Inspection crews need to see inside damaged plant buildings before people go in. The way in is usually a steel stair, often wet, with narrow landings and loose debris. They need a tracked stair-climbing camera robot that two people can carry to the door. An operator then drives it by its picture over a wireless network. It must carry a cable reel or instruments on top, and it must stay where it is on a stair if it is stopped or loses power.

The maker is a small machine shop that builds special vehicles. It has no budget for moulds or dies, and two fitters do all the assembly.

| Need | Target or limit |
|---|---|
| Yearly volume | 10 |
| Stairs | ISO 14122-3, up to 45°, risers up to 220 mm |
| Width | at most 470 mm |
| Turning on the spot | within a 750 mm circle |
| Overall height, driving on the flat | at most 800 mm |
| Camera eye above the floor | at least 500 mm |
| Field of view | at least 120° without turning the robot |
| Mass without payload | at most 55 kg |
| Payload | 6 kg, on four M6 screws in a 50 mm square |
| Speed on the flat | at least 0.3 m/s |
| Duty | 3 h at a mean 170 W |
| Supply | 25.2 V, for the crews' chargers |
| Snag load at the camera | 200 N sideways or forward, no lasting bend |
| Surroundings | indoors, wet floors, dripping water |
| Emergency stop | ISO 13850, holds on a 45° stair without power |
| Cost | at most €40,000 a robot; €10,000 of one-off tooling |

# The design

**Long on the stair, short on the landing**

The stair sets the length. At 45° with 220 mm risers the nosings lie 220 × √2 = 311 mm apart. To rest on two at all times, the track must bear over at least 2 × 311 = 622 mm, with a good margin. A fixed track with 870 mm between its axles would do that, but it is over a metre long and cannot turn in 750 mm. A short track turns easily, but its front axle is only 74 mm above the floor, so it cannot mount a 220 mm riser.

I therefore keep the main axles 370 mm apart and add four powered flippers with pulley centres of 250 mm. Laid out and lowered 2° to the floor, they give 2 × (185 + 250) = 870 mm of support, so at least two nosings always lie under it. A flipper raised 36° has its tip axle at 74 + 250 × sin 36° = 221 mm, level with the highest riser. With the flippers upright, the outermost point is a flipper belt, 249 mm along and 203 mm out. That gives a turning circle of about 643 mm.

**A body inside its tracks**

If the body sits between two narrow tracks, its belly must be at least as wide as a crosswise track motor is long, 166 mm, and rubble can hang it up. Instead I put the body inside the belt loops. Each belt is 134 mm wide and only 40 mm separates them. A 30 mm milled spine fills that gap and carries a sealed hull on each side. Laser-cut guards and milled buffer blocks protect its two ends.

The hulls are 6061 aluminium, milled from solid. A casting would need a pattern for 20 pieces a year, which the tooling limit discourages. One track is driven at the rear and the other at the front, so both hulls are the same piece.

**Two drives at one axle**

Flippers and main pulleys share their axles, so two drives compete for one place. The flipper drive goes inside a fixed 80 mm tube of 7075, and the main pulley runs round it on two 80 x 100 x 10 bearings. The track motor lies across the body and reaches the pulley through gears.

For the track I take the 55 kg limit plus 6 kg, or 598 N. On 45° the slope takes 423 N, and rail friction of 0.3 adds 127 N. Half of that at the 57.3 mm pitch radius is 15.8 N m a side, and I allow 2 N m for seals and belts. The 200 W gearmotor gives 7.5 N m, and 20 teeth driving 64 give 7.5 × 3.2 × 0.94 = 22.6 N m. At the 40 N m peak the tooth force is 40 / 0.048 = 833 N on a 12 mm face. In bending that is 833 / (12 × 1.5 × 0.32) = 145 MPa, modest for case-hardened 16MnCr5.

A chain would need a tensioner as well. The gears run in grease in a closed case that lies between the belt's lug rows. The belt has no teeth over that lane, which leaves 2.9 mm above the case's stainless wear strip. With teeth, only 0.4 mm would remain.

For the flippers I assume a 45 kg robot standing on all four tips. The payload sits near the tail, so the rear pair carries 26.7 kg. That is 131 N each, or 33 N m at 250 mm. A planetary head of 160 to 1 takes three stages; a size 20 strain-wave gear does it in one and fits the tube. The motor gives 0.315 N m at 3.3 A, and 0.315 × 160 × 0.7 = 35 N m. Twice the current gives 70 N m. The reducer is rated at 40 N m, so its short-time rating must be confirmed, at 70 N m and at the 80 N m where its clutch slips.

A dry clutch guards the gear against falls: 4,200 N × 0.35 × 2 faces × 27.7 mm = 81 N m. It is set to 80, above the drive's peak and below the 94 N m that the flexspline's screws carry. The encoder reads the flipper's own angle behind the clutch, so a slip does not lose the zero.

Only the torque from a flipper's weight goes through the reducer; the weight itself takes two other ways. Part of it enters a bearing round the drive sleeve, then the main pulley bearings; the rest reaches the flipper shaft's two bearings through the outer plate. If the first path took the whole rear share on one tip, 262 N, the outer pulley bearing would see about 262 × 158 / 95 = 436 N against a rating of 15 kN. That would stress the tube to about 2 MPa; its size comes from what it holds.

**Belts, pulleys and tension**

I buy endless T10 belts with lugs, since there is no budget for moulds of our own. The main pulleys are turned from stock toothed bar and hard anodised. All pulleys have 36 teeth, so main and flipper belts run at one speed. Acetal rails carry the main belts between the axles. Eccentric axles tension the belts, two for each main belt and one for each flipper belt, and each axle has one lock screw.

At full take-up the lugs of the main belts rise to 143 mm above the axles. With a 28 mm riser they would pass 4.8 mm under the deck, where debris can jam and a finger be crushed; ISO 13854 asks 25 mm. A 49 mm riser would do, but at 53 mm stock screws, M5 x 65 and M5 x 80, hold deck and mast to the spine. The lugs then pass 29.8 mm under the deck.

**Seeing, power and stopping**

A pan-and-tilt head would add motors and seals high up. A fixed 140° camera covers the view without them. It sits on a 20 mm slotted aluminium section. At the upper foot screw 200 N acts on 297 mm, or 59 N m. With about 6,950 mm⁴ left at the hole, the stress is about 85 MPa, which 6063-T6 bears, as it yields at 170 MPa.

Two 302 Wh packs, one in each hull, give 604 / 170 = 3.55 h. The stop button cuts the rail that feeds the relay coils, the drivers' logic and all six brakes, so the brakes close without software. A track brake holds 0.4 × 28 × 3.2 = 36 N m at the pulley; the stair asks 12.

Flipper leads leave each tube at its inner end and cross a 20 mm wide tunnel in the spine. No wire enters a flipper. Camera and network cables rise through a well under the switch box and leave by glands.

**Putting it together**

The flipper drives are built on the bench and bolted to the spine. Trays, boards and deck follow, and are wired while the sides are open. Then come the hulls with their motors, the main pulleys with their gear cases, the belts and idlers, the batteries, covers and warning plates, the flippers, and last the mast. The idlers have their own brackets, so a side cover comes off without losing belt tension. Changing a main belt means removing two flippers, which I accept.

**Check against the brief**

- Volume: met in method; no piece we make needs a mould or die.
- Stairs: track torque met; support length enough for two nosings, but I count the need as missed with the payload. Just after a nosing leaves the tail, the lowest one lies only 435 − 311 = 124 mm behind the middle, so tipping back with the payload is to be tested, as is grip on wet steel: 45° asks a friction of 1, which wet rubber lacks, so the lugs must hook the nosings or be reshaped. The payload shifts the centre of mass 20 mm back, so at 45° it may lie only 124 − 20 − 74 = 30 mm above the axles, which deck, mast and payload probably exceed. Each main axle must move 50 mm outward, which allows 80 mm; the true height is to be measured with the payload on. The robot then turns in 723 mm but weighs more, and whether tracks 174 mm apart and 470 mm long skid round with thicker bottom rails is to be tested.
- Width: met, 423 of 470 mm over the hub caps.
- Turning circle: 643 of 750 mm with flippers upright, but skidding round isn't shown. Under even load and friction, tracks 174 mm apart may bear over at most 2 × 174 = 348 mm, and these bear over 370 mm. Thicker bottom rails must shorten that.
- Height and eye: met, 690 mm (limit 800) and 598 mm (least 500) on its tracks. Raised on its flippers the robot stands up to 930 mm tall.
- View: met, 140° against 120°. The radio's reach in the plant is to be tested.
- Mass: to be weighed. I plan with 45 kg, and a rough estimate gives 49.5 kg, before the axles move outward. Two people would lift about 25 kg each, but carrying handles aren't in the model yet.
- Payload: met. The deck's overhang sees 60 N × 48 mm, under 3 MPa.
- Speed: met, 64 rpm × 360 mm = 0.38 m/s against 0.3.
- Duty and supply: energy met with new packs, 3.55 h against 3 h at 25.2 V; heat in the closed hulls is to be worked out. The buyer must be asked whether the chargers give a full pack's 7 × 4.2 = 29.4 V.
- Snag load: the mast itself bears it; its foot and screws are to be tested. A free-standing robot rolls over sideways first, at about 114 N. On a stair a pull downhill tips it sooner, even with the axles moved: at under 55 × 9.81 × cos 45° × 80 / 598 = 51 N. It could fall on someone, so nobody may be on the stair or below it while the robot drives there, and a warning plate on each side cover says so. That stays open until the buyer agrees to it; otherwise a safety line must hold the robot.
- Wet surroundings: to be tested. The hull cords are squeezed by 25 %.
- Emergency stop: holding torque met, but the need is missed with the payload until the axles move, as the robot may tip back. Whether brakes closing on the way down tip it must be worked out; grip on the stair and conformity to ISO 13850 to be tested. The button needs a yellow background.
- Cost: not costed. Identical hulls, toothed bar and laser-cut sheet serve it; the belts are specials, so their maker's tooling charge must be asked.

Two weak spots remain. At 49.5 kg, the two rear flippers need 35.5 N m each, just over their rated 35, and one lifting its end alone needs 71 N m, just over its peak of 70; the longer body adds to both. Once it is weighed, the drivers' 3.3 and 6.6 A must rise to suit; the motor is rated for 4.4 A. The gear case's screw holes stop 2 mm short of the dry bay, less the drill point, so their depth must be watched.

**Still able to fall down the stair**

The model that follows doesn't yet have the wider-set axles, and that holds up its release. Each track motor would then lie 155 mm from its axle instead of 105. Either another gear joins the train or the motors move outward in longer hulls; this has to be worked out, with spine, rails and main belts to match.

design.py (build123d, millimetres) builds the pieces and their assembly, and ends with product, the parts list, where each made piece names the folder of its shop programs. Its other words: bodies: what moves as one, the first standing still; joins: how the copies of a body hold; joints: a tree, each at 0 in the pose drawn; couples: gears, screws, belts and cables; order: each copy with the way it comes from, and how far; show: about six seconds of the product at work; carries: the load of its use; yearly: how many are made in a year; spec: the ratings, loads, sizes and flows of such a product; drives: what moves each axis; tools: tool points with their payload; harnesses: wires and cables with their ends, holds and runs, cut to length; tolerances: datums, sizes and fits that matter, by piece. Part 1 of 5:

FILE: design.py
"""Tracked stair-climbing camera robot: two body-wide tracks, four flippers and a camera mast."""

import math
from collections import namedtuple

from build123d import *


# Body, axle and flipper pieces are drawn from the side: x along the travel (u), y up from the axles (v), z outward from the spine's middle (w).
# Deck pieces are drawn upright: x across, y to the rear, z up from the axles.
# A turned piece: where it starts, its (diameter, end) steps outside and inside, its grooves (diameter, start, width)
# and its reliefs (diameter of the seat, start, end).
Turned = namedtuple("Turned", "start outside inside grooves reliefs", defaults=((), (), ()))
Thread = namedtuple("Thread", "d pitch start end")  # a fine thread on a turned piece's axis

# ---------------------------------------------------------------- standards
PITCH = {3: 0.5, 4: 0.7, 5: 0.8, 6: 1, 8: 1.25, 12: 1.5}  # ISO 261
TAP_DRILL = {3: 2.5, 4: 3.3, 5: 4.2, 6: 5, 8: 6.8, 12: 10.5}
CLEAR = {3: 3.4, 4: 4.5, 5: 5.5, 6: 6.6}  # ISO 273 medium
SINK = {3: 6.8, 4: 9, 5: 11.3, 6: 13.5}  # for ISO 10642
LEAD_IN = 0.5
PILOT_PLAY, RUNNING_PLAY, SLIP_PLAY, GLUE_PLAY, PLASTIC_PRESS = 0.03, 0.06, 0.1, 0.05, 0.08
# Of each bearing only the ring that turns under the load is pressed (k6, or N6 in a pulley); the other slips (g6, H6) and can float.
SHAFT_PRESS, SHAFT_SLIP, BORE_SLIP = 0.006, 0.012, 0.008  # bores to 25 mm
LARGE_PRESS, LARGE_SLIP, PRESS = 0.01, 0.02, 0.02
RELIEF, RELIEF_RAMP = 0.5, 2  # between two seats of one size
CORD, CORD_GROOVE_W, CORD_GROOVE_DEPTH, CORD_LAND = 2, 2.7, 1.5, 1.6
THIN_CORD, THIN_GROOVE_W, THIN_GROOVE_DEPTH = 1.5, 2, 1.15
RUN_OUT_W, RUN_OUT_DEPTH, FINE_EDGE = 1.3, 0.55, 0.2  # the groove behind a thread of 0.75 pitch; the edge of a small piece
# bore, outside, width and the inner ring's shoulder, ISO 15
B6801, B6803, B6805 = (12, 21, 5, 14.9), (17, 26, 5, 19.9), (25, 37, 7, 28.8)
B6814, B6816 = (70, 90, 10, 77), (80, 100, 10, 87)

# ---------------------------------------------------------------- belts, T10 to ISO 17396
AXLE_U = 185
TOOTH_PITCH, PULLEY_TEETH, PULLEY_D = 10, 36, 112.75
GAP_FLOOR, GAP_DEPTH, GAP_ANGLE = 4.15, 2.6, 50
PITCH_R = TOOTH_PITCH * PULLEY_TEETH / math.tau
CORD_LINE = PITCH_R - PULLEY_D / 2
TOOTH_ROOT, TOOTH_TIP, TOOTH_H = 5.3, 3.5, 2.5
RIM_D, RIM_T = 118, 3
TRACK_IN, TRACK_WIDTH, TRACK_BACK, TRACK_PLAY = 20, 134, 3, 0.8
TRACK_TEETH, TRACK_LUGS, TRACK_LUG_START = 116, 29, 20
TOOTHLESS = (72, 101)  # over the gear case, between the lug rows, the belt is moulded without teeth and keeps its facing
LUG_ROOT, LUG_TIP, LUG_H, INNER_LUG_W, OUTER_LUG_W = 15, 8, 15, 31, 54
# Every belt is tensioned by an eccentric axle: a key in its lock screw swings it along an arc slot, then tightens it.
LOCK_R, LOCK_SWING, LOCK_RECESS_W = 12, 50, 10.5
IDLER_PIVOT, IDLER_D = (130.5, 91), 60  # the least for a smooth roller on T10 teeth; the belt's back stretches 6 %
IDLER_THROW, IDLER_SET = 3, -15  # two idlers set the belt's path from 1156.2 to 1163.4
IDLER_U, IDLER_V = IDLER_PIVOT[0] + IDLER_THROW * math.cos(math.radians(IDLER_SET)), IDLER_PIVOT[1] + IDLER_THROW * math.sin(math.radians(IDLER_SET))
FLIPPER_LENGTH, FLIPPER_DROOP, FLIPPER_SWING = 250, 10, 100
FLIPPER_BELT_IN, FLIPPER_BELT_WIDTH, FLIPPER_BELT_BACK = 178, 25, 3
FLIPPER_TEETH, FLIPPER_LUGS = 86, 20
CLEAT_ROOT, CLEAT_TIP, CLEAT_H = 11, 8, 5
CLEAT_TILT = math.radians(2 * FLIPPER_TEETH / FLIPPER_LUGS * 360 / PULLEY_TEETH - 90 + FLIPPER_DROOP)
AXLE_Z = (FLIPPER_LENGTH * math.sin(math.radians(FLIPPER_DROOP))
          + (PULLEY_D / 2 + FLIPPER_BELT_BACK + CLEAT_H) * math.cos(CLEAT_TILT) + CLEAT_TIP / 2 * math.sin(CLEAT_TILT))

# ---------------------------------------------------------------- spine and guards
SPINE_W, NOSE_R, RIB_W, RIB_H, SPINE_TOP, SLOPE = 15, 54, 6, 3, 120, 45
AXLE_BORE, AXLE_SEAL_D, FLANGE_PCD, FLANGE_ANGLES = 76, 82, 94, (30, 80, 130)  # the screws keep clear of the cable tunnel
BAY_U, BAY_FLOOR, BAY_ROOF, WINDOW_ROOF, BAY_R = 117, -40, 108, 100, 10
BAY_SCALLOP = (100, 63.2, 25)  # the bay's wall bends round the idler
BAY_END = [(95, BAY_FLOOR, BAY_R), (BAY_U, -18, BAY_R), (BAY_U, 53, BAY_R), BAY_SCALLOP, (90, 93.2, BAY_R)]
POST_IN, POST_U, POST_OUT, POST_TOP = 41, 48, 53, 42  # two posts carry the trays and the computer
WINDOW_HALF = [(POST_IN, BAY_FLOOR, BAY_R), (POST_IN, POST_TOP, 3), (POST_OUT, POST_TOP, 3), (POST_OUT, BAY_FLOOR, BAY_R),
               *BAY_END, (83, WINDOW_ROOF, BAY_R)]
TUNNEL_D, TUNNEL_W, TUNNEL_CUTS = 60, 20, (108, 156)  # cable way from each axle bore to the bay
SPINE_POCKET, SPINE_POCKET_DEPTH = [(130, 38, 5.5), (188, 66, 5.5), (152, 100, 5.5), (130, 72, 5.5)], 11
TRAY_SCREW_V, COMPUTER_SCREW_V = 34, 0
DUCT_Y, DUCT_L, DUCT_W = 62, 38, 20
RESISTOR_AT, RESISTOR, RESISTOR_HOLE = (6, 20), (21, 16, 5), 6  # TO-247 on the bay's roof: screw, body, and the hole from its end
THERMOSTAT, THERMOSTAT_TAB, THERMOSTAT_HOLE = (15, 10, 4.5), (6.5, 1.3), 3  # TO-220 on the resistor, under the same screw
GUARD_T, GUARD_W, GUARD_MID = 2, 11, 9
GUARD_START, GUARD_SEAM, GUARD_GAP, GUARD_RUN = -80, 22, 2, 79  # degrees round the nose, and mm up the slope
NOSE_SCREW_ANGLES, SLOPE_SCREWS_AT = (-50, 0), (5, 42)
BUFFER_AT, BUFFER_L, BUFFER_W, BUFFER_H, BUFFER_PITCH = 94, 28, 35, 8, 14

# ---------------------------------------------------------------- hulls, covers, rails and idlers
HULL_OUT, HULL_U, HULL_BOTTOM, HULL_TOP = 156, 123, -46, 114
HULL_SCALLOP = [(93, 74.5, 32), (107, HULL_TOP, 8)]  # room for the idler
HULL_HALF = [(HULL_U, HULL_BOTTOM, 8), (HULL_U, 56.5, 8), *HULL_SCALLOP]
LEDGE_IN, LEDGE_HALF = 100, [(HULL_U, HULL_BOTTOM, 8), (HULL_U, 34.5, BAY_R), (137, 48.1, 5), *HULL_SCALLOP]  # the outer part carries the idler bracket
BAY_HALF = [*BAY_END, (75, BAY_ROOF, BAY_R)]
HATCH_CORNER = [(120, 51.2, BAY_R), BAY_SCALLOP, (93, 84.2, BAY_R), (69, BAY_ROOF, BAY_R)]  # leaves a seat for the idler bracket
WEB_IN, WEB_OUT, GEAR_WELL_R, GEAR_WELL_WALL = 63, 74, 30, 6
BOSS_R, BOSS_RISE = 7.5, 9.6
HULL_BOLTS = [(s * u, v) for s in (1, -1) for u, v in ((114.5, -37.5), (95, 105.5))]
HULL_BOLT_HOLE, HULL_BOLT_HEAD, HULL_BOLT_SEAT = 7, 11, 133
HULL_DOWELS, DOWEL_D, DOWEL_DEPTH = [(86.5, 109), (-86.5, 109)], 5, 7
COVER_FLOOR_U, COVER_ROOF_U, COVER_END_V, COVER_EDGE = 62, 45, 37, 5
COVER_SCREWS = [(s * u, v) for s in (1, -1) for u, v in (
    (COVER_FLOOR_U, HULL_BOTTOM + COVER_EDGE), (HULL_U - COVER_EDGE, COVER_END_V), (COVER_ROOF_U, HULL_TOP - COVER_EDGE))]
COVER_T = 5
COVER_OUT = HULL_OUT + COVER_T
WARNING_PLATE, WARNING_PLATE_V = (160, 80, 1), 30  # clear of the cover's screws and of the flippers
COVER_HALF = [(HULL_U + 1, -52, 8), (HULL_U + 1, 38, 8), (118.5, 59, 8), (97.5, 88, 8), (68.5, 117, 8)]
BRACKET_EAR_R, BRACKET_GAP = IDLER_D / 2 + 3, 0.5
BRACKET_SCREWS, BRACKET_BOSS_R, BRACKET_RECESS = [(85.5, 109.5), (129, 47)], 6, 2  # the idlers stay set while the cover is off
IDLER_PINS, IDLER_PIN_D = [(s * IDLER_PIVOT[0], IDLER_PIVOT[1]) for s in (1, -1)], 6
IDLER_SEATS, IDLER_END, IDLER_HEAD = (24, 141), 146, 149.5
IDLER_CLIP, IDLER_GROOVE_W = (16.2, 20.8, 1), 1.1  # DIN 471
IDLER_IN, IDLER_BORE, IDLER_HUB_D, IDLER_HUB_L = IDLER_SEATS[0] - B6803[2], 50, 52, 10  # a tube with a hub pressed into each end
IDLER_ROLLER = Turned(IDLER_IN, [(IDLER_D, IDLER_END)], [(IDLER_HUB_D, IDLER_IN + IDLER_HUB_L), (IDLER_BORE, IDLER_END - IDLER_HUB_L), (IDLER_HUB_D, IDLER_END)])
IDLER_HUB = Turned(0, [(IDLER_HUB_D + PLASTIC_PRESS, IDLER_HUB_L)], [(B6803[1] - PLASTIC_PRESS, B6803[2]), (23, IDLER_HUB_L)])
IDLER_CLIP_AT = IDLER_IN - IDLER_GROOVE_W - 0.4  # the roller has room to grow
IDLER_AXLE = Turned(SPINE_W, [(B6803[0] - SHAFT_SLIP, IDLER_END), (20.5, IDLER_HEAD), (30, HULL_OUT)], (), [(IDLER_CLIP[0], IDLER_CLIP_AT, IDLER_GROOVE_W)])
RAIL_W, RAIL_END, RAIL_ROWS = 28, 13, (38, 134)
TOP_RAIL, BOTTOM_RAIL = (196, 5, 2.4), (234, 7.5, 3.5)  # length, thickness and screw seat; the screws end blind in the hull's thick corners

# ---------------------------------------------------------------- track drives: three gears in a sealed case that is packed with grease
GEAR_MODULE, RING_TEETH, MID_TEETH, PINION_TEETH, GEAR_BACKLASH = 1.5, 64, 28, 20, 0.12
MID_GEAR_U = AXLE_U - GEAR_MODULE * (RING_TEETH + MID_TEETH) / 2
MOTOR_U = MID_GEAR_U - GEAR_MODULE * (MID_TEETH + PINION_TEETH) / 2
GEARHEAD_D, GEARHEAD_L, MOTOR_D, MOTOR_L, MOTOR_TAIL_D, MOTOR_TAIL_L = 52, 54, 40, 72, 44, 40
MOTOR_PILOT_D, MOTOR_PILOT_L, MOTOR_PCD, MOTOR_SCREW_SEAT = 32, 3, 40, WEB_IN + 5.5
MOTOR_BACK = WEB_IN - GEARHEAD_L - MOTOR_L - MOTOR_TAIL_L
MOTOR_SOCKETS, MOTOR_SOCKET_H = {"power": (-8, 22, 13), "signal": (9, 21, 8)}, 2  # height, width and depth; they face the other side's hatch
MOTOR_SEAL, MOTOR_SHAFT_D, PINION_KEY = (15, 24, 5), 12, (4, 12, 2.5, 1.8)  # DIN 6885: width, length, depth in shaft and hub
GEAR_IN, GEAR_OUT = 80, 94
PINION_KEY_AT = GEAR_IN + PINION_KEY[1] / 2 + 0.5
PINION = Turned(GEAR_IN, [(GEAR_MODULE * (PINION_TEETH + 2), GEAR_OUT)], [(MOTOR_SHAFT_D, GEAR_OUT)])
MID_GEAR = Turned(GEAR_IN + 1, [(GEAR_MODULE * (MID_TEETH + 2), GEAR_OUT - 1)], [(14, GEAR_OUT - 1)])
CASE_FLOOR, CASE_CEILING, CASE_OUT, CASE_R, CASE_RING_D, CASE_BLEND = 79, 94.5, 99, 29.5, 106, 10
WEAR_STRIP_T, WEAR_STRIP_ANGLE = 0.5, 130  # stainless, round the case's ring and 2.9 under the belt; its ends lie beyond the belt's wrap
CASE_MOUTH_W, CASE_MOUTH_U, CASE_TUNNEL_D, CASE_SHAFT_HOLE, CASE_SEAL_D = 46.5, 101, 46, 18, 27
RING_SEAL, LIP_SQUEEZE = (92, 100, 4), 0.1
CASE_SCREWS = [(u, s * v) for u, v in ((56, 10), (84, 26), (118, 26)) for s in (1, -1)]
# The gear pin centres the case in the hull. A diamond pin sets its angle, and takes up 0.07 of error in their pitch.
DIAMOND_AT, DIAMOND_D, DIAMOND_SHANK, DIAMOND_L, DIAMOND_LAND, DIAMOND_WAIST = (60.5, 0), 8, 5, 5, 2, 6.5
LID_END, LID_T, GASKET_T, GASKET_GAP = 127, 3, 0.5, 0.4
GEAR_PIN_D, GEAR_PIN_L, GEAR_PIN_THREAD = 10, 32, 10  # ISO 8735
GEAR_PIN_DEPTH, DIAMOND_DEPTH, PIN_POSITION = 7.5, 5.5, 0.03  # in the hull, and the zone of each pin hole
GEAR_BUSH = Turned(CASE_FLOOR + 0.2, [(14, CASE_OUT + 0.2)], [(GEAR_PIN_D + 0.04, CASE_OUT + 0.2)])  # a mandrel sizes its bore once it is pressed in

# ---------------------------------------------------------------- flipper drives
PULLEY_BEARINGS = (27, 122)
BRAKE_FACE, SHIELD_SEAT, STATOR_IN, STATOR_OUT, ROTOR_BEARING = 56, 64, 72, 86, 91.5
WAVE_HUB, SPLINE_IN, SPLINE_OUT, CUP_FLOOR, CUP_OUT = 100, 104.7, 112.2, 129.2, 133.5  # size 20 strain wave cup set
SPLINE_D, SPLINE_PCD, SPLINE_SCREWS, CUP_D, CUP_BOSS, CUP_BORE, CUP_PCD, CUP_SCREWS = 70, 62, 12, 50.4, 32, 16, 24, 8
SPLINE_SPIGOT_D, SPLINE_SPIGOT_L = 54, 3  # centres the circular spline in the nose, where three screws hold it while the gear is meshed
STATOR_D, STATOR_BORE, ROTOR_D, ROTOR_BORE, WINDING = 50, 35, 33.8, 26, 4
BRAKE_D, BRAKE_L, BRAKE_PCD, BRAKE_CLOCK, BRAKE_BORE, WAVE_BORE = 46, 28, 40, 60, 10, 10
ENCODER_D, ENCODER_L, ENCODER_FLANGE, ENCODER_FLOOR, ENCODER_HUB = 30, 12, 2, 18, (18, 6)
BRAKE_BACK, BRAKE_LEAD_CLOCK = BRAKE_FACE - BRAKE_L, 30
ROTOR_KEY, BRAKE_KEY_AT, WAVE_KEY_AT = (2, 8, 1.2, 1), 49, 105.5  # DIN 6885, one size down for the hollow shaft
HOUSING_END, NOSE_FACE, SHAFT_BEARINGS, NOSE_END = 140, 143, (146, 165), 183
PULLEY_CLIP, SHAFT_CLIP, SHAFT_SEAL = (76.5, 89, 2.5), (23.9, 28.6, 1.2), (25, 40, 7)  # DIN 471, DIN 3760
NOSE_GROOVE = (67.7, 124, 2)
FLANGE_FACE = 20
AXLE_HOUSING = Turned(
    11, [(AXLE_BORE - PILOT_PLAY, SPINE_W), (103, FLANGE_FACE), (84, PULLEY_BEARINGS[0]), (B6816[0] - LARGE_SLIP, HOUSING_END)],
    [(SPLINE_D, SHIELD_SEAT), (54, STATOR_IN - 1), (STATOR_D + GLUE_PLAY, STATOR_OUT), (48, ROTOR_BEARING), (B6803[1] + BORE_SLIP, ROTOR_BEARING + 5.3),
     (23, 99), (52, SPLINE_IN), (SPLINE_D, HOUSING_END)], [(PULLEY_CLIP[0], PULLEY_BEARINGS[1] + B6816[2], 2.65)],
    [(B6816[0], PULLEY_BEARINGS[0] + B6816[2], PULLEY_BEARINGS[1])])
MOTOR_SHIELD = Turned(BRAKE_FACE, [(SPLINE_D - SLIP_PLAY, SHIELD_SEAT)], [(18.5, SHIELD_SEAT - B6801[2]), (B6801[1] + BORE_SLIP, SHIELD_SEAT)])
SHIELD_NOTCH_R, SHIELD_NOTCH_W = 23, 14
WAVE_PLAY, BRAKE_PLAY = 0.006, 0.02  # h6 centres the wave generator, and the brake disc slides
# A tube from the flipper's plate runs through both hollow shafts and turns a magnet in the encoder, which so reads the angle behind the clutch.
SENSOR_TUBE_D, SENSOR_TUBE_WALL, SENSOR_IN, SENSOR_OUT, SENSOR_MAGNET, SENSOR_BUSH = 4, 0.4, ENCODER_FLOOR + 1.5, 209, (3, 6), (7, 4)
ROTOR_IN, ROTOR_HOLE, SHAFT_HOLE = 21, 5, 13
ROTOR_THREAD, ROTOR_NUT_THREAD = Thread(8, 0.75, SPLINE_OUT - 0.2, 118), Thread(8, 0.75, SPLINE_OUT, 119.5)
ROTOR_SHAFT = Turned(
    ROTOR_IN, [(BRAKE_BORE - BRAKE_PLAY, 58), (B6801[0] + SHAFT_PRESS, SHIELD_SEAT), (14, STATOR_IN - 2), (28, STATOR_IN), (ROTOR_BORE - PILOT_PLAY, STATOR_OUT),
               (19, ROTOR_BEARING), (B6803[0] + SHAFT_PRESS, WAVE_HUB), (WAVE_BORE - WAVE_PLAY, ROTOR_THREAD.start), (ROTOR_THREAD.d, ROTOR_THREAD.end)],
    [(SENSOR_BUSH[0], ROTOR_IN + SENSOR_BUSH[1]), (ROTOR_HOLE, ROTOR_THREAD.end)], [(ROTOR_THREAD.d - 2 * RUN_OUT_DEPTH, ROTOR_THREAD.start, RUN_OUT_W)])
ROTOR_NUT = Turned(SPLINE_OUT, [(SHAFT_HOLE - 0.4, 125)],  # goes in through the flipper shaft on a hexagon key
                   [(ROTOR_THREAD.d, ROTOR_NUT_THREAD.end), (7.2, 121), (ROTOR_HOLE, 125)])
CLAMP_RING = Turned(CUP_FLOOR - 2, [(CUP_BOSS, CUP_FLOOR)], [(CUP_BORE, CUP_FLOOR)])
BEARING_NOSE = Turned(
    SPLINE_OUT, [(SPLINE_D - PILOT_PLAY, NOSE_FACE), (48, NOSE_END)],
    [(SPLINE_SPIGOT_D + BORE_SLIP, 136), (B6805[1] + BORE_SLIP, SHAFT_BEARINGS[0] + B6805[2]), (34, SHAFT_BEARINGS[1]), (B6805[1] + BORE_SLIP, NOSE_END - 7.5), (SHAFT_SEAL[1], NOSE_END)],
    [NOSE_GROOVE])
HUB_IN, HUB_SEAT, HEX_AF, PLATE_IN, PLATE_OUT = 189, 202, 20, 206, 210
SHAFT_THREAD, HUB_SCREW_THREAD, HUB_SCREW_KEY, HUB_SCREW_BORE = Thread(14, 1, 190, HUB_SEAT - 0.5), Thread(14, 1, 192, HUB_SEAT), 8, 10
HUB_SCREW = Turned(HUB_SCREW_THREAD.start, [(HUB_SCREW_THREAD.d, HUB_SEAT), (24, HUB_SEAT + 3)],
                   [(HUB_SCREW_KEY, 199), (HUB_SCREW_BORE, HUB_SEAT + 3)], [(12.6, HUB_SEAT - 2, 2)])
SHAFT_GROOVE = (SHAFT_CLIP[0], SHAFT_BEARINGS[1] + B6805[2], 1.3)
FLIPPER_SHAFT = Turned(
    CUP_OUT - 3, [(CUP_BORE - PILOT_PLAY, CUP_OUT), (CUP_BOSS, SHAFT_BEARINGS[0] - 1), (28, SHAFT_BEARINGS[0]), (B6805[0] + SHAFT_PRESS, SHAFT_GROOVE[1] + 0.5),
                  (SHAFT_SEAL[0] - PILOT_PLAY, HUB_IN), (22.5, SHAFT_THREAD.end)],
    [(SHAFT_HOLE, SHAFT_THREAD.start), (SHAFT_THREAD.d, SHAFT_THREAD.end)], [SHAFT_GROOVE], [(B6805[0], SHAFT_BEARINGS[0] + B6805[2], SHAFT_BEARINGS[1])])

# ---------------------------------------------------------------- main pulleys: both rims turn with the belt
PULLEY_BORE, PULLEY_RELIEF, PULLEY_PILOT, PULLEY_PCD, PULLEY_SCREWS = 80.5, 96.5, RING_SEAL[0], 86, 9
RING_IN, RING_OUT, PULLEY_SCREW_SEAT, PULLEY_WEB = WEB_OUT - 3, CASE_OUT + 3, 63, 121.5
PULLEY_END, LAND_D, SLEEVE_SCREW_W, SKIRT_BORE, SKIRT_END = 148, 107.4, 141, 104, 36
INNER_RIM_FACE, OUTER_RIM_FACE, OUTER_RIM_PCD = TRACK_IN - TRACK_PLAY, TRACK_IN + TRACK_WIDTH + TRACK_PLAY, 93
INNER_RIM = Turned(INNER_RIM_FACE - RIM_T, [(RIM_D, INNER_RIM_FACE), (LAND_D, SKIRT_END)], [(SKIRT_BORE, SKIRT_END)])
INNER_PULLEY = Turned(26, [(SKIRT_BORE - GLUE_PLAY, SKIRT_END), (PULLEY_D, RING_IN + 2)],
                      [(B6816[1] - PRESS, PULLEY_BEARINGS[0] + B6816[2] + 0.2), (PULLEY_RELIEF, PULLEY_SCREW_SEAT), (PULLEY_BORE, RING_IN), (PULLEY_PILOT, RING_IN + 2)])
OUTER_PULLEY = Turned(RING_OUT - 2, [(PULLEY_D, 135), (LAND_D, PULLEY_END)],
                      [(PULLEY_PILOT, RING_OUT), (PULLEY_BORE, PULLEY_WEB), (PULLEY_RELIEF, PULLEY_BEARINGS[1]), (B6816[1] - PRESS, PULLEY_END)])
RING_GEAR = Turned(RING_IN, [(PULLEY_PILOT - PILOT_PLAY, GEAR_IN + 1), (GEAR_MODULE * (RING_TEETH + 2), GEAR_OUT - 1), (PULLEY_PILOT - PILOT_PLAY, RING_OUT)],
                   [(PULLEY_BORE, RING_OUT)])
SPACER_RING = Turned(RING_IN, [(PULLEY_PILOT - PILOT_PLAY, RING_OUT)], [(PULLEY_BORE, RING_OUT)])
ARM_IN, ARM_OUT, SLEEVE_END, SLEEVE_BORE, SLEEVE_PCD, SLEEVE_SCREWS, WHEEL_HUB_D = 163, 173, 177, 52, 61, 6, 75
DRIVE_SLEEVE = Turned(
    PULLEY_BEARINGS[1] + B6816[2], [(B6816[1] - PRESS - PILOT_PLAY, PULLEY_END + 0.5), (LAND_D, OUTER_RIM_FACE), (WHEEL_HUB_D, ARM_IN), (B6814[0] + LARGE_PRESS, SLEEVE_END)],
    [(95, 136), (86, 148), (SLEEVE_BORE, SLEEVE_END)])
SLEEVE_SCREW_R = LAND_D / 2 - 0.3

# ---------------------------------------------------------------- flippers
# Each belt runs between a rim and a flange that turn with its pulleys, and keeps 3 off the standing plate.
WHEEL_IN, WHEEL_OUT, WHEEL_FLANGE_FACE, WHEEL_END, WHEEL_BORE, ROOT_WEB = 177.5, 201.5, 203.5, 205, 92, 181
WHEEL_RIM_PCD, RIM_SCREWS = 100, 4
WHEEL_FLANGE = Turned(WHEEL_OUT, [(LAND_D, WHEEL_FLANGE_FACE), (RIM_D, WHEEL_END)], [(WHEEL_BORE, WHEEL_END)])
ROOT_PULLEY = Turned(ARM_IN + B6814[2] + 0.2, [(WHEEL_HUB_D, WHEEL_IN), (PULLEY_D, WHEEL_OUT)],  # six M4 on its aluminium web hold 69 N m
                     [(B6814[0] + 0.1, SLEEVE_END), (SLEEVE_BORE, ROOT_WEB), (WHEEL_BORE, WHEEL_OUT)])
TIP_BEARINGS, TIP_HEAD, TIP_HEAD_D, TIP_THROW = (183, 199), 182, 34, 2  # the eccentric moves the tip 1.5 each way
TIP_PULLEY = Turned(WHEEL_IN - RIM_T, [(WHEEL_HUB_D, WHEEL_IN), (PULLEY_D, WHEEL_OUT), (WHEEL_BORE - 0.4, WHEEL_END)],
                    [(TIP_HEAD_D + 2, TIP_BEARINGS[0]), (B6803[1] - PLASTIC_PRESS, TIP_BEARINGS[0] + B6803[2]), (23, TIP_BEARINGS[1]), (B6803[1] - PLASTIC_PRESS, WHEEL_END)])
TIP_HOLLOWS, TIP_HOLLOW_PCD, TIP_HOLLOW_D, TIP_HOLLOW_DEPTH = 6, 62, 25, 22  # lightening
TIP_AXLE = Turned(ARM_OUT, [(TIP_HEAD_D, TIP_HEAD), (20.5, TIP_BEARINGS[0]), (B6803[0] - SHAFT_SLIP, PLATE_IN)])
TIP_COLLAR = Turned(TIP_BEARINGS[1] + B6803[2], [(20.5, PLATE_IN - 0.2)], [(B6803[0] + 0.1, PLATE_IN - 0.2)])
FLIPPER_POST, FLIPPER_POSTS = Turned(ARM_OUT, [(14, PLATE_IN)]), [(78, 24), (78, -24), (174, 0)]
# Overload clutch between hub and plate, kept dry by O-rings. Two nested springs press with 4200 N on two linings of friction 0.35 at
# radius 27.7. The nut sets each clutch on the bench to 80 N m, over the drive's peak of 70 and under the 94 of the flexspline's screws;
# its range of 2900 to 5200 N covers frictions of 0.28 to 0.5, and its thread lock seals it
LINING, CLUTCH_SPRING, SPRING_CONE = (47, 63, 1), (28.5, 56, 1.5), 1.1  # DIN 2093 C 56, whose cone is 1.95 high when free
HUB_BOSS_D, HUB_DISC_T, HUB_PCD, CLUTCH_SCREWS, PRESSURE_RING_T = 28, 5, 82, 6, 3
CLUTCH_BORE, CLUTCH_LUGS, CLUTCH_NOTCH_D, CLUTCH_NOTCH_DEPTH, CLUTCH_PLAY, CLUTCH_SEAL_D = 64, 3, 6, 11, 0.4, 72
HUB_DISC = PLATE_IN - LINING[2] - HUB_DISC_T
PRESSURE_RING_IN = HUB_DISC - LINING[2] - PRESSURE_RING_T
SPRING_SEAT = PRESSURE_RING_IN - 2 * CLUTCH_SPRING[2] - SPRING_CONE
FLIPPER_HUB = Turned(HUB_IN, [(HUB_BOSS_D - PILOT_PLAY, HUB_DISC), (CLUTCH_BORE - RUNNING_PLAY, HUB_DISC + HUB_DISC_T)],  # its rim centres the cup
                     [(HEX_AF, HUB_SEAT), (26, HUB_DISC + HUB_DISC_T)])
CLUTCH_THREAD, CLUTCH_NUT_THREAD, NUT_SEAL_AT = Thread(42, 1, 186, 191), Thread(42, 1, 184, SPRING_SEAT), 185
CLUTCH_CUP = Turned(CLUTCH_THREAD.start, [(72, 193), (90, PLATE_IN)], [(CLUTCH_THREAD.d, CLUTCH_THREAD.end), (CLUTCH_BORE, PLATE_IN)])
CLUTCH_NUT = Turned(CLUTCH_NUT_THREAD.start, [(CLUTCH_THREAD.d, SPRING_SEAT)], [(SHAFT_SEAL[0] + 0.3, HUB_IN - 1), (HUB_BOSS_D + 0.3, SPRING_SEAT)])
NUT_GROOVE = (SHAFT_SEAL[0] + 2 * THIN_GROOVE_DEPTH, NUT_SEAL_AT, THIN_GROOVE_W)
CAP_THREAD, CAP_SEAL_D = Thread(25.4, 0.794, PLATE_IN, PLATE_OUT), 30  # 1-32 UN, whose core passes the hub screw
CAP_GROOVE = (HUB_SCREW_BORE - 2 * CORD_GROOVE_DEPTH, 201.2, CORD_GROOVE_W)  # its O-ring keeps the reducer's grease off the linings
HUB_CAP = Turned(197, [(HUB_SCREW_KEY - 1, 200), (HUB_SCREW_BORE - 0.6, PLATE_IN), (CAP_THREAD.d, PLATE_OUT), (38, PLATE_OUT + 1.5)], (),
                 [CAP_GROOVE, (CAP_THREAD.d - 2 * RUN_OUT_DEPTH, PLATE_OUT - RUN_OUT_W, RUN_OUT_W)])
SPANNER_HOLE_D, SPANNER_HOLE_DEPTH, NUT_SPANNER, CAP_SPANNER = 3.2, 3, 34, 18  # for a face pin spanner
ARM_ROOT_R, ARM_TIP_R, PLATE_R = 51, 18, 58
ARM_POCKETS = [[(94, -31, 6), (160, -22, 6), (160, 22, 6), (94, 31, 6)], [(188, -19, 6), (224, -14, 6), (224, 14, 6), (188, 19, 6)]]
ARM_POCKET_DEPTH, ARM_RECESS = 6, 3
GUIDE_L, GUIDE_H, GUIDE_T, GUIDE_WINDOW, PLATE_WINDOW = 126, 107, 32.6, (64, 84, 10), (60, 70, 12)
GUIDE_IN, GUIDE_LIP_T = ARM_OUT + 0.2, 2  # between the pulleys its lip keeps a belt that is pushed aside off the plate

# ---------------------------------------------------------------- trays, batteries and boards
TRAY_T, TRAY_V, TRAY_U, TRAY_IN, TRAY_OUT, TRAY_FLANGE_U, TRAY_FLANGE_V = 2, 44, 108, 21, 134, 56, 26
TONGUE_U, TONGUE_W, TONGUE_IN_COVER = 80, 30, 3  # two tongues rest in slots of the side cover
TONGUE_SLOT_W, TONGUE_SLOT_DEPTH, TONGUE_LEAD_IN = 3, 3.5, 1.5  # the slots catch a tongue that is 2 mm off
BOARD_L, BOARD_W, BOARD_T, BOARD_EDGE, BOARD_U, BOARD_AT, STANDOFF_H, STANDOFF_D = 104, 106, 1.6, 4.5, 55, 77, 8, 4.2
BOARD_HOLES = [(a * (BOARD_L / 2 - BOARD_EDGE), b * (BOARD_W / 2 - BOARD_EDGE)) for a in (1, -1) for b in (1, -1)] + [(-3, -8)]
# The middle of each socket on its board
DRIVER_SOCKETS = {"J1": (3.5, 38.6), "J2": (-22, 36), "J3": (22, 36), "J4": (-23, 48), "J5": (25, 48), "J6": (-6, 47.5), "J7": (8, 47.5)}
POWER_SOCKETS = {"J1": (42, -39), "J2": (42, -26), "J3": (12, 31), "J4": (-17, 33), "J5": (-29, 33), "J6": (-7, 47.5), "J7": (-30, 47.5),
                 "J8": (33, 47.5), "J9": (17.5, 47.5), "J10": (-3, 35), "J11": (6.5, 47.5)}
SENSOR_SOCKETS = {"J1": (20.5, -12), "J2": (-18, 23)}
TRAY_STANDOFFS = [(s * BOARD_U + x, BOARD_AT - y) for s in (1, -1) for x, y in BOARD_HOLES]
CRADLE_T, CRADLE_U, CRADLE_FLOOR, CRADLE_LIP, CRADLE_IN, CRADLE_OUT = 1.5, 41.5, -37, 60, 26, 132
CRADLE_SCREWS = [(s * 53, w) for s in (1, -1) for w in (40, 118)]
PACK_W, PACK_H, PACK_L, PACK_R = 82, 78, 136, 6
PACK_IN = SPINE_W + TRAY_T
TOP_PAD, END_PAD = (30, 40, 4), (60, 50, 4.5)  # squeezed to 3; the small top pad presses with 35 N, so the pack draws out with 50
STRAP_U, STRAP_W, STRAP_T, STRAP_L, STRAP_LOOP = 26, 18, 1, 80, (18, 30)  # a finger loop on the pack
COMPUTER_L, COMPUTER_LOW, COMPUTER_TOP, COMPUTER_T = 80, -30, 24, 28

# ---------------------------------------------------------------- deck, mast and cameras
RISER_W, RISER_FRONT, RISER_REAR, RISER_TOP = 35, -105, 132, 173  # at full take-up the lugs pass 29.8 under the deck
RISER_SCREW_X, RISER_SCREW_Z = 7, 130
DECK_W, DECK_FRONT, DECK_TOP = 72, -110, 183
DECK_REAR, PAYLOAD_Y, PAYLOAD_PITCH = 220, 180, 50  # the payload's seat, with four M6, lies behind the switch box
PAYLOAD_HOLES = [(a * PAYLOAD_PITCH / 2, PAYLOAD_Y + b * PAYLOAD_PITCH / 2) for a in (1, -1) for b in (1, -1)]
WELL_Y, WELL_L, WELL_W = 80, 74, 26  # cable well through riser and deck
DECK_SCREWS, DECK_SCREW_SEAT = [(0, -78), (0, 125)], 177
RISER_POCKETS, RISER_POCKET_DEPTH = [(-55, 34), (0, 44)], 47  # centre and length
DECK_POCKET = (-74, 54, 64, 6)  # centre, width, length, depth
FOOT_SCREWS = [(x, y) for x in (10, -10) for y in (30, -30)]
FOOT_W, FOOT_L, FOOT_T, FOOT_POST_T, FOOT_TOP = 34, 74, 8, 12, 233
MAST, MAST_SLOT, MAST_LIP, MAST_CHAMBER, MAST_CORE, MAST_TOP = 20, 6, 2, 12, 8, 616  # 20 x 20 section, slot 6
FOOT_KEY_W, FOOT_KEY_H, FOOT_KEY_LOW, MAST_SCREW_WELL = 5.9, 5.8, 201, 7.5  # a tongue in the mast's rear slot takes side loads
FOOT_KEY_FACE = MAST / 2 - FOOT_KEY_H
MAST_FOOT_HOLES, LENS_Z, CAMERA_SCREW_SPAN = (216, 227), 524, 100
PLATFORM_W, PLATFORM_L, PLATFORM_T, PLATFORM_Y = 86, 70, 2, -77
PLATFORM_SCREWS = [(x, PLATFORM_Y + y) for x in (31.5, -31.5) for y in (24, -24)]
DECK_BOARD_X, DECK_BOARD_W, DECK_BOARD_L, DECK_POST_H = 13, 60, 56, 25
DECK_BOARD_HOLES = [(a * (DECK_BOARD_W / 2 - 4), b * (DECK_BOARD_L / 2 - 4)) for a in (1, -1) for b in (1, -1)]
DECK_POSTS = [(DECK_BOARD_X + x, PLATFORM_Y + y) for x, y in DECK_BOARD_HOLES]
DRIVING_CAMERA_D, DRIVING_CAMERA_L, DRIVING_CAMERA_H = 24, 36, 18
BOX_FRONT, BOX_REAR, BOX_TOP, BOX_ROOF, BOX_SIDE, BOX_END = 40, 140, 213, 5, 7, 3
BOX_SCREWS = [(x, y) for x in (32.5, -32.5) for y in (50, 130)]
GLANDS, GLAND_THREAD = [(-15, 54), (15, 54), (15, 76), (-15, 76)], 12
VENT_AT, SWITCH_AT, SWITCH_HOLE = (21, 96), (18, 126), 6.2
STOP_AT, STOP_HOLE, CHARGE_AT, CHARGE_HOLE = (0, 104), 16.2, (-16, 126), 12.2  # on the roof, where a hand is 95 above the lugs
STOP_DEPTH, CHARGE_DEPTH, SWITCH_DEPTH = 28, 14, 11
CAMERA_R, CAMERA_LOBE_R, CAMERA_LOBE_W, CAMERA_EAR_R, CAMERA_EAR_W = 64, 73, 58, 67, 32
CAMERA_BASE_T, CAMERA_SHOULDER, CAMERA_FACE, CAMERA_WALL = 6, 22, 46, 3
BEZEL_D, BEZEL_SEAT_D, BEZEL_TOP, WINDOW_D, WINDOW_RISE, WINDOW_T = 92, 76, 54, 64, 16, 1.5
CAMERA_BOSSES = [(x, y) for x in (16, -16) for y in (64, -64)]
MODULE_SCREWS, CAMERA_PORT = [(x, y) for x in (22, -22) for y in (26, -26)], (-29, 0, 19, 35)
CAMERA_GASKET_T, CAMERA_SEAT = 1.5, CAMERA_BASE_T + 1  # closed-cell foam seals the shell's rim and the module's back
LAMP_AT, MICROPHONE_AT, CARD_SLOT_AT, CARD_SLOT = (-16, -50), (19, 50), (63.5, 0), (18, 3)
MEMBRANE_D, MEMBRANE_T, MEMBRANE_SEAT = 12, 0.3, 28  # behind the microphone's slot
RADIO = (40, 84, 22)
MAST_TIES = (359, 446)
TIE_MOUNT, TIE_MOUNT_H, TIE_MOUNT_V, TIE_MOUNT_W, ROOF_MOUNT_U = 12.5, 3.2, 40, 7, -14

UP, DOWN = (Align.CENTER, Align.CENTER, Align.MIN), (Align.CENTER, Align.CENTER, Align.MAX)


# ================================================================ sketches and features
def polar(r, degrees):
    return r * math.cos(math.radians(degrees)), r * math.sin(math.radians(degrees))


def bolt_circle(d, count, start=0):
    return [polar(d / 2, start + 360 * k / count) for k in range(count)]


def on(points, z):
    return [(x, y, z) for x, y in points]


def under(points, z):
    """Places for holes and screws that enter from below."""
    return [Location((x, y, z), (180, 0, 0)) for x, y in points]


def radial(r, angles, z):
    """Places for holes and screws that point at the axis."""
    return [Rot(0, 0, a) * Location((r, 0, z), (0, 90, 0)) for a in angles]


def flank(start, steps, bore=False, edge=LEAD_IN):
    """(radius, z) along the steps of a turned piece, with a lead-in on every edge that stands out."""
    way = -1 if bore else 1
    points, z = [], start
    for k, (d, end) in enumerate(steps):
        drops = [way * (d - steps[j][0]) / 2 if 0 <= j < len(steps) else math.inf for j in (k - 1, k + 1)]
        first, last = (min(edge, 0.4 * drop) if drop > 0 else 0 for drop in drops)
        points += [(d / 2 - way * first, z), (d / 2, z + first)] if first else [(d / 2, z)]
        points += [(d / 2, end - last), (d / 2 - way * last, end)] if last else [(d / 2, end)]
        z = end
    return points


def relief(d, start, end):
    """(radius, z) along a relief; its ramps run out above the seat."""
    return [(d / 2 + RELIEF / 4, start - RELIEF_RAMP / 4), (d / 2 - RELIEF, start + RELIEF_RAMP), (d / 2 - RELIEF, end - RELIEF_RAMP), (d / 2 + RELIEF / 4, end + RELIEF_RAMP / 4)]


def half_section(piece, edge=LEAD_IN):
    inside = flank(piece.start, piece.inside, True, edge) or [(0, piece.start), (0, piece.outside[-1][1])]
    with BuildSketch(Plane.XZ, mode=Mode.PRIVATE) as section:
        Polygon(*flank(piece.start, piece.outside, False, edge), *reversed(inside), align=None)
        for d, z, width in piece.grooves:
            with Locations((d / 2, z)):
                Rectangle(d, width, align=Align.MIN, mode=Mode.SUBTRACT)
        for seat in piece.reliefs:
            Polygon(*reversed(relief(*seat)), align=None, mode=Mode.SUBTRACT)
    return section.sketch


def rounded(corners, z=0):
    """A polygon of (x, y, corner radius), anticlockwise."""
    arcs = []
    for k, (x, y, r) in enumerate(corners):
        corner = Vector(x, y)
        back, ahead = ((Vector(corners[j % len(corners)][:2]) - corner).normalized() for j in (k - 1, k + 1))
        half = math.acos(back.dot(ahead)) / 2
        arcs.append((corner + back * (r / math.tan(half)), corner + (back + ahead).normalized() * (r / math.sin(half) - r), corner + ahead * (r / math.tan(half))))
    with BuildSketch(Plane.XY.offset(z), mode=Mode.PRIVATE) as shape:
        with BuildLine():
            for k, arc in enumerate(arcs):
                Line(arcs[k - 1][2], arc[0])
                ThreePointArc(*arc)
        make_face()
    return shape.sketch


def both_halves(half):
    return half + [(-x, y, r) for x, y, r in reversed(half)]


def grown(corners, by):
    """The corners of a rounded polygon that lies further out by so much."""
    out = []
    for k, (x, y, r) in enumerate(corners):
        corner = Vector(x, y)
        a, b = (corner - Vector(corners[k - 1][:2])).normalized(), (Vector(corners[(k + 1) % len(corners)][:2]) - corner).normalized()
        corner += Vector(a.Y + b.Y, -a.X - b.X) * (by / (1 + a.dot(b)))
        out.append((corner.X, corner.Y, r + math.copysign(by, a.cross(b).Z)))
    return out


def cord_groove(corners, z):
    with BuildSketch(Plane.XY.offset(z), mode=Mode.PRIVATE) as groove:
        add(rounded(grown(corners, CORD_LAND + CORD_GROOVE_W)))
        add(rounded(grown(corners, CORD_LAND)), mode=Mode.SUBTRACT)
    return groove.sketch


def tooth_gaps(module, teeth, z):
    """The gaps of a 20 degree involute wheel that has a tooth on +x."""
    pressure = math.radians(20)
    pitch = module * teeth / 2
    base, root, tip = pitch * math.cos(pressure), pitch - 1.25 * module, pitch + 1.2 * module
    thickness = math.pi * module / 2 - GEAR_BACKLASH

    def point(r, side):
        roll = math.acos(min(base / r, 1))
        half = thickness / (2 * pitch) + math.tan(pressure) - pressure - math.tan(roll) + roll
        return polar(r, side * math.degrees(math.pi / teeth - half))

    low = max(base, root + 0.2)
    with BuildSketch(mode=Mode.PRIVATE) as gap:
        with BuildLine():
            for side in (1, -1):
                ThreePointArc(point(low, side), point(0.6 * low + 0.4 * tip, side), point(tip, side))
                Line(point(root, side), point(low, side))
            Line(point(root, 1), point(root, -1))
            Line(point(tip, 1), point(tip, -1))
        make_face()
    with BuildSketch(Plane.XY.offset(z), mode=Mode.PRIVATE) as gaps:
        with PolarLocations(0, teeth, 180 / teeth):
            add(gap.sketch)
    return gaps.sketch


def pulley_gaps(z):
    """The gaps of T10 pulley bar."""
    root, mouth_half = PULLEY_D / 2 - GAP_DEPTH, GAP_FLOOR / 2 + (GAP_DEPTH + 1) * math.tan(math.radians(GAP_ANGLE / 2))
    with BuildSketch(Plane.XY.offset(z), mode=Mode.PRIVATE) as gaps:
        with PolarLocations(0, PULLEY_TEETH, 180 / PULLEY_TEETH):
            Polygon((root, -GAP_FLOOR / 2), (PULLEY_D / 2 + 1, -mouth_half), (PULLEY_D / 2 + 1, mouth_half), (root, GAP_FLOOR / 2), align=None)
    return gaps.sketch


def wraps(wheels):
    """For wheels (x, y, radius) taken anticlockwise: the directions from each centre to where a belt arrives and leaves."""
    leaves = [math.degrees(math.atan2(b[1] - a[1], b[0] - a[0]) - math.acos((a[2] - b[2]) / math.dist(a[:2], b[:2])))
              for a, b in zip(wheels, wheels[1:] + wheels[:1])]
    return [(leaves[k - 1], leaves[k - 1] + (leaves[k] - leaves[k - 1]) % 360) for k in range(len(wheels))]


def loop(wheels, by=0, z=0):
    """The outline round these wheels, further out by so much."""
    arcs = [[Vector(x, y) + Vector(polar(r + by, a)) for a in (first, (first + last) / 2, last)] for (x, y, r), (first, last) in zip(wheels, wraps(wheels))]
    with BuildSketch(Plane.XY.offset(z), mode=Mode.PRIVATE) as shape:
        with BuildLine():
            for k, arc in enumerate(arcs):
                Line(arcs[k - 1][2], arc[0])
                ThreePointArc(*arc)
        make_face()
    return shape.sketch


def along_belt(wheels, count, start):
    """Even places on the pitch line, x outward, from so far past where the belt meets the first wheel."""
    turns, stretches = wraps(wheels), []
    for k, ((x, y, r), (first, last)) in enumerate(zip(wheels, turns)):
        following = wheels[(k + 1) % len(wheels)]
        stretches.append((x, y, r, first, r * math.radians(last - first), math.sqrt(math.dist((x, y), following[:2]) ** 2 - (r - following[2]) ** 2)))
    length, places = sum(s[4] + s[5] for s in stretches), []
    for n in range(count):
        run = (start + n * length / count) % length
        for x, y, r, first, arc, straight in stretches:
            if run <= arc + straight:
                places.append(Location((x, y), first + math.degrees(min(run, arc) / r)) * Pos(r, max(run - arc, 0)))
                break
            run -= arc + straight
    return places


def blocks(places, base, root, tip, height, z=0):
    """Teeth or lugs that stand on the belt, base outside its pitch line."""
    foot = base - math.copysign(1, height)
    with BuildSketch(Plane.XY.offset(z), mode=Mode.PRIVATE) as row:
        corners = [(foot, -root / 2), (base + height, -tip / 2), (base + height, tip / 2), (foot, root / 2)]
        with Locations(*places):
            Polygon(*(corners if height > 0 else corners[::-1]), align=None)
    return row.sketch


def bore(d, depth):
    Cylinder(d / 2, depth, align=DOWN, mode=Mode.SUBTRACT)


def tapped(size, depth):
    bore(size, depth)
    bore(TAP_DRILL[size], depth + 2 * PITCH[size])


def countersunk(size, depth):
    bore(CLEAR[size], depth)
    Cone(0, SINK[size] / 2, SINK[size] / 2, align=DOWN, mode=Mode.SUBTRACT)


def mouth(d):
    """The lead-in of a bore."""
    Cone(d / 2 - LEAD_IN, d / 2 + LEAD_IN, 2 * LEAD_IN, align=DOWN, mode=Mode.SUBTRACT)


def thin_groove(d, z):
    """The groove for a thin O-ring of this bore in a face."""
    with BuildSketch(Plane.XY.offset(z), mode=Mode.PRIVATE) as groove:
        Circle(d / 2 + THIN_GROOVE_W)
        Circle(d / 2, mode=Mode.SUBTRACT)
    return groove.sketch


def panel(width, length, radius, z, x=0, y=0):
    with BuildSketch(Plane.XY.offset(z), mode=Mode.PRIVATE) as shape:
        with Locations((x, y)):
            RectangleRounded(width, length, radius)
    return shape.sketch


def keyseat(key, shaft_d, z):
    """The floor of a keyseat that opens toward +x."""
    with BuildSketch(Plane.YZ.offset(shaft_d / 2 - key[2]), mode=Mode.PRIVATE) as seat:
        with Locations((0, z)):
            SlotOverall(key[1], key[0], rotation=90)
    return seat.sketch


def keyway(key, shaft_d, z):
    with BuildSketch(Plane.XY.offset(z), mode=Mode.PRIVATE) as way:
        Rectangle(shaft_d / 2 + key[3], key[0], align=(Align.MIN, Align.CENTER))
    return way.sketch


def lock_slot(pivot, middle, width, z):
    """The arc along which an eccentric's lock screw swings."""
    with BuildLine(mode=Mode.PRIVATE) as path:
        CenterArc(pivot, LOCK_R, middle - LOCK_SWING, 2 * LOCK_SWING)
    with BuildSketch(Plane.XY.offset(z), mode=Mode.PRIVATE) as slot:
        SlotArc(path.edge(), width)
    return slot.sketch


def stadium(first, last, width, z, y=0):
    with BuildSketch(Plane.XY.offset(z), mode=Mode.PRIVATE) as slot:
        SlotCenterPoint(((first + last) / 2, y), (last, y), width)
    return slot.sketch


def tongue_slot(u, z, wider=0):
    return stadium(u - TONGUE_W / 2 - 0.5, u + TONGUE_W / 2 + 0.5, TONGUE_SLOT_W + 2 * wider, z, TRAY_V + TRAY_T / 2)

def case_outline(z):
    with BuildSketch(Plane.XY.offset(z), mode=Mode.PRIVATE) as outline:
        add(stadium(MOTOR_U, AXLE_U, 2 * CASE_R, 0))
        with Locations((AXLE_U, 0)):
            Circle(CASE_RING_D / 2)
        fillet(vertices().filter_by_position(Axis.X, HULL_U, AXLE_U), CASE_BLEND)
    return outline.sketch


def lid_outline():
    with BuildSketch(mode=Mode.PRIVATE) as outline:
        with Locations((MOTOR_U, 0)):
            Circle(CASE_R)
            Rectangle(LID_END - MOTOR_U, 2 * CASE_R, align=(Align.MIN, Align.CENTER))
        fillet(vertices().group_by(Axis.X)[-1], 3)
        with Locations(*CASE_SCREWS):
            Circle(CLEAR[3] / 2, mode=Mode.SUBTRACT)
    return outline.sketch


def spine_outline(r):
    slope = math.radians(SLOPE)
    return both_halves([(AXLE_U + r / math.tan(slope / 2), -r, r), (AXLE_U + (r - SPINE_TOP * math.cos(slope)) / math.sin(slope), SPINE_TOP, 6)])


def on_slope(s, z, rise=0):
    """A place on the spine's slope, s up from the nose, seen from the axle; its z points out of the slope."""
    return Rot(0, 0, 90 - SLOPE) * Location((NOSE_R + rise, s, z), (0, 90, 0))


def guard_screws(rise=0):
    return [p for z in (GUARD_MID, -GUARD_MID) for p in radial(NOSE_R + rise, NOSE_SCREW_ANGLES, z) + [on_slope(s, z, rise) for s in SLOPE_SCREWS_AT]]


def buffer_screws(rise=0):
    return [on_slope(BUFFER_AT + s * BUFFER_PITCH / 2, z, rise) for s in (1, -1) for z in (GUARD_MID, -GUARD_MID)]


def rail_holes(length):
    return [(s * (length / 2 - RAIL_END), 0) for s in (1, -1)]


def boss(u, v, along):
    """A screw boss on the wall of the bay, which runs that way."""
    du, dv = along[0] * BOSS_RISE, along[1] * BOSS_RISE
    return [(u - du, v - dv, BAY_R), (u - dv, v + du, BOSS_R), (u + du, v + dv, BAY_R)]


ENDS = [Pos(AXLE_U, 0), Rot(0, 180, 0) * Pos(AXLE_U, 0)]
WELL_R = GEAR_WELL_R + GEAR_WELL_WALL
INNER_BAY = both_halves(BAY_HALF)
OUTER_BAY = [(MOTOR_U - WELL_R, BAY_FLOOR, BAY_R), (MOTOR_U - WELL_R, WELL_R, WELL_R), (BAY_U - 12, WELL_R, BAY_R),
             *HATCH_CORNER, *boss(COVER_ROOF_U, BAY_ROOF, (-1, 0)), *boss(-COVER_ROOF_U, BAY_ROOF, (-1, 0)), *both_halves(HATCH_CORNER)[len(HATCH_CORNER):],
             *boss(-BAY_U, COVER_END_V, (0, -1))[1:], *INNER_BAY[-2:], *boss(-COVER_FLOOR_U, BAY_FLOOR, (1, 0))]
IDLER_PITCH_R = IDLER_D / 2 + TOOTH_H + CORD_LINE
TRACK_WHEELS = [(AXLE_U, 0, PITCH_R), (IDLER_U, IDLER_V, IDLER_PITCH_R), (-IDLER_U, IDLER_V, IDLER_PITCH_R), (-AXLE_U, 0, PITCH_R)]
FLIPPER_WHEELS = [(FLIPPER_LENGTH, 0, PITCH_R), (0, 0, PITCH_R)]
AXLES = [(AXLE_U, 0), (-AXLE_U, 0)]
FLANGE_HOLES = [polar(FLANGE_PCD / 2, s * a) for s in (1, -1) for a in FLANGE_ANGLES]
SPINE_FLANGE_HOLES = [(s * (AXLE_U + x), y) for s in (1, -1) for x, y in FLANGE_HOLES]
POST_HOLES = [(s * POST_U, v) for v in (TRAY_SCREW_V, COMPUTER_SCREW_V) for s in (1, -1)]
MOTOR_HOLES = [(MOTOR_U + x, y) for x, y in bolt_circle(MOTOR_PCD, 4, 45)]
BOTTOM_RAILS, TOP_RAILS = ([Location((0, v, w), (a, 0, 0)) for w in RAIL_ROWS] for v, a in ((HULL_BOTTOM, 90), (HULL_TOP, -90)))
RAILS = [(place, BOTTOM_RAIL) for place in BOTTOM_RAILS] + [(place, TOP_RAIL) for place in TOP_RAILS]
RAIL_HOLES = [place * Pos(*hole) for place, rail in RAILS for hole in rail_holes(rail[0])]
RAIL_SCREWS = [place * Pos(*hole, rail[2]) for place, rail in RAILS for hole in rail_holes(rail[0])]
BRACKET_HOLES = [(s * u, v) for s in (1, -1) for u, v in BRACKET_SCREWS]
IDLER_CENTRE, IDLER_LOCK = (-IDLER_THROW, 0), (LOCK_R - IDLER_THROW, 0)  # where an axle turns and where it is locked, from its own middle
TIP_CENTRE, TIP_LOCK, TIP_PIVOT = (0, -TIP_THROW), (-LOCK_R, -TIP_THROW), (FLIPPER_LENGTH, -TIP_THROW)
CLUTCH_NOTCHES = bolt_circle(CLUTCH_BORE, CLUTCH_LUGS, 30)
RISER_SCREWS = [Location((x, RISER_FRONT, RISER_SCREW_Z), (90, 0, 0)) for x in (RISER_SCREW_X, -RISER_SCREW_X)]
SHIELD_HOLES, BRAKE_HOLES = bolt_circle(SPLINE_PCD, 3, BRAKE_CLOCK), bolt_circle(BRAKE_PCD, 3, BRAKE_CLOCK)
BRAKE_LEAD = (*polar(BRAKE_D / 2 + 3, BRAKE_LEAD_CLOCK), BRAKE_BACK + 8)
SPLINE_HOLES, CUP_HOLES = bolt_circle(SPLINE_PCD, SPLINE_SCREWS), bolt_circle(CUP_PCD, CUP_SCREWS)
SPLINE_THREADS = bolt_circle(SPLINE_PCD, 3, 180 / SPLINE_SCREWS)
PULLEY_HOLES, SLEEVE_HOLES, HUB_HOLES = bolt_circle(PULLEY_PCD, PULLEY_SCREWS), bolt_circle(SLEEVE_PCD, SLEEVE_SCREWS), bolt_circle(HUB_PCD, CLUTCH_SCREWS)
SLEEVE_ANGLES = range(110, 360, 120)
WHEEL_RIM_HOLES, WHEEL_FLANGE_HOLES = (bolt_circle(WHEEL_RIM_PCD, RIM_SCREWS, start) for start in (40, 0))  # each lies under a tooth
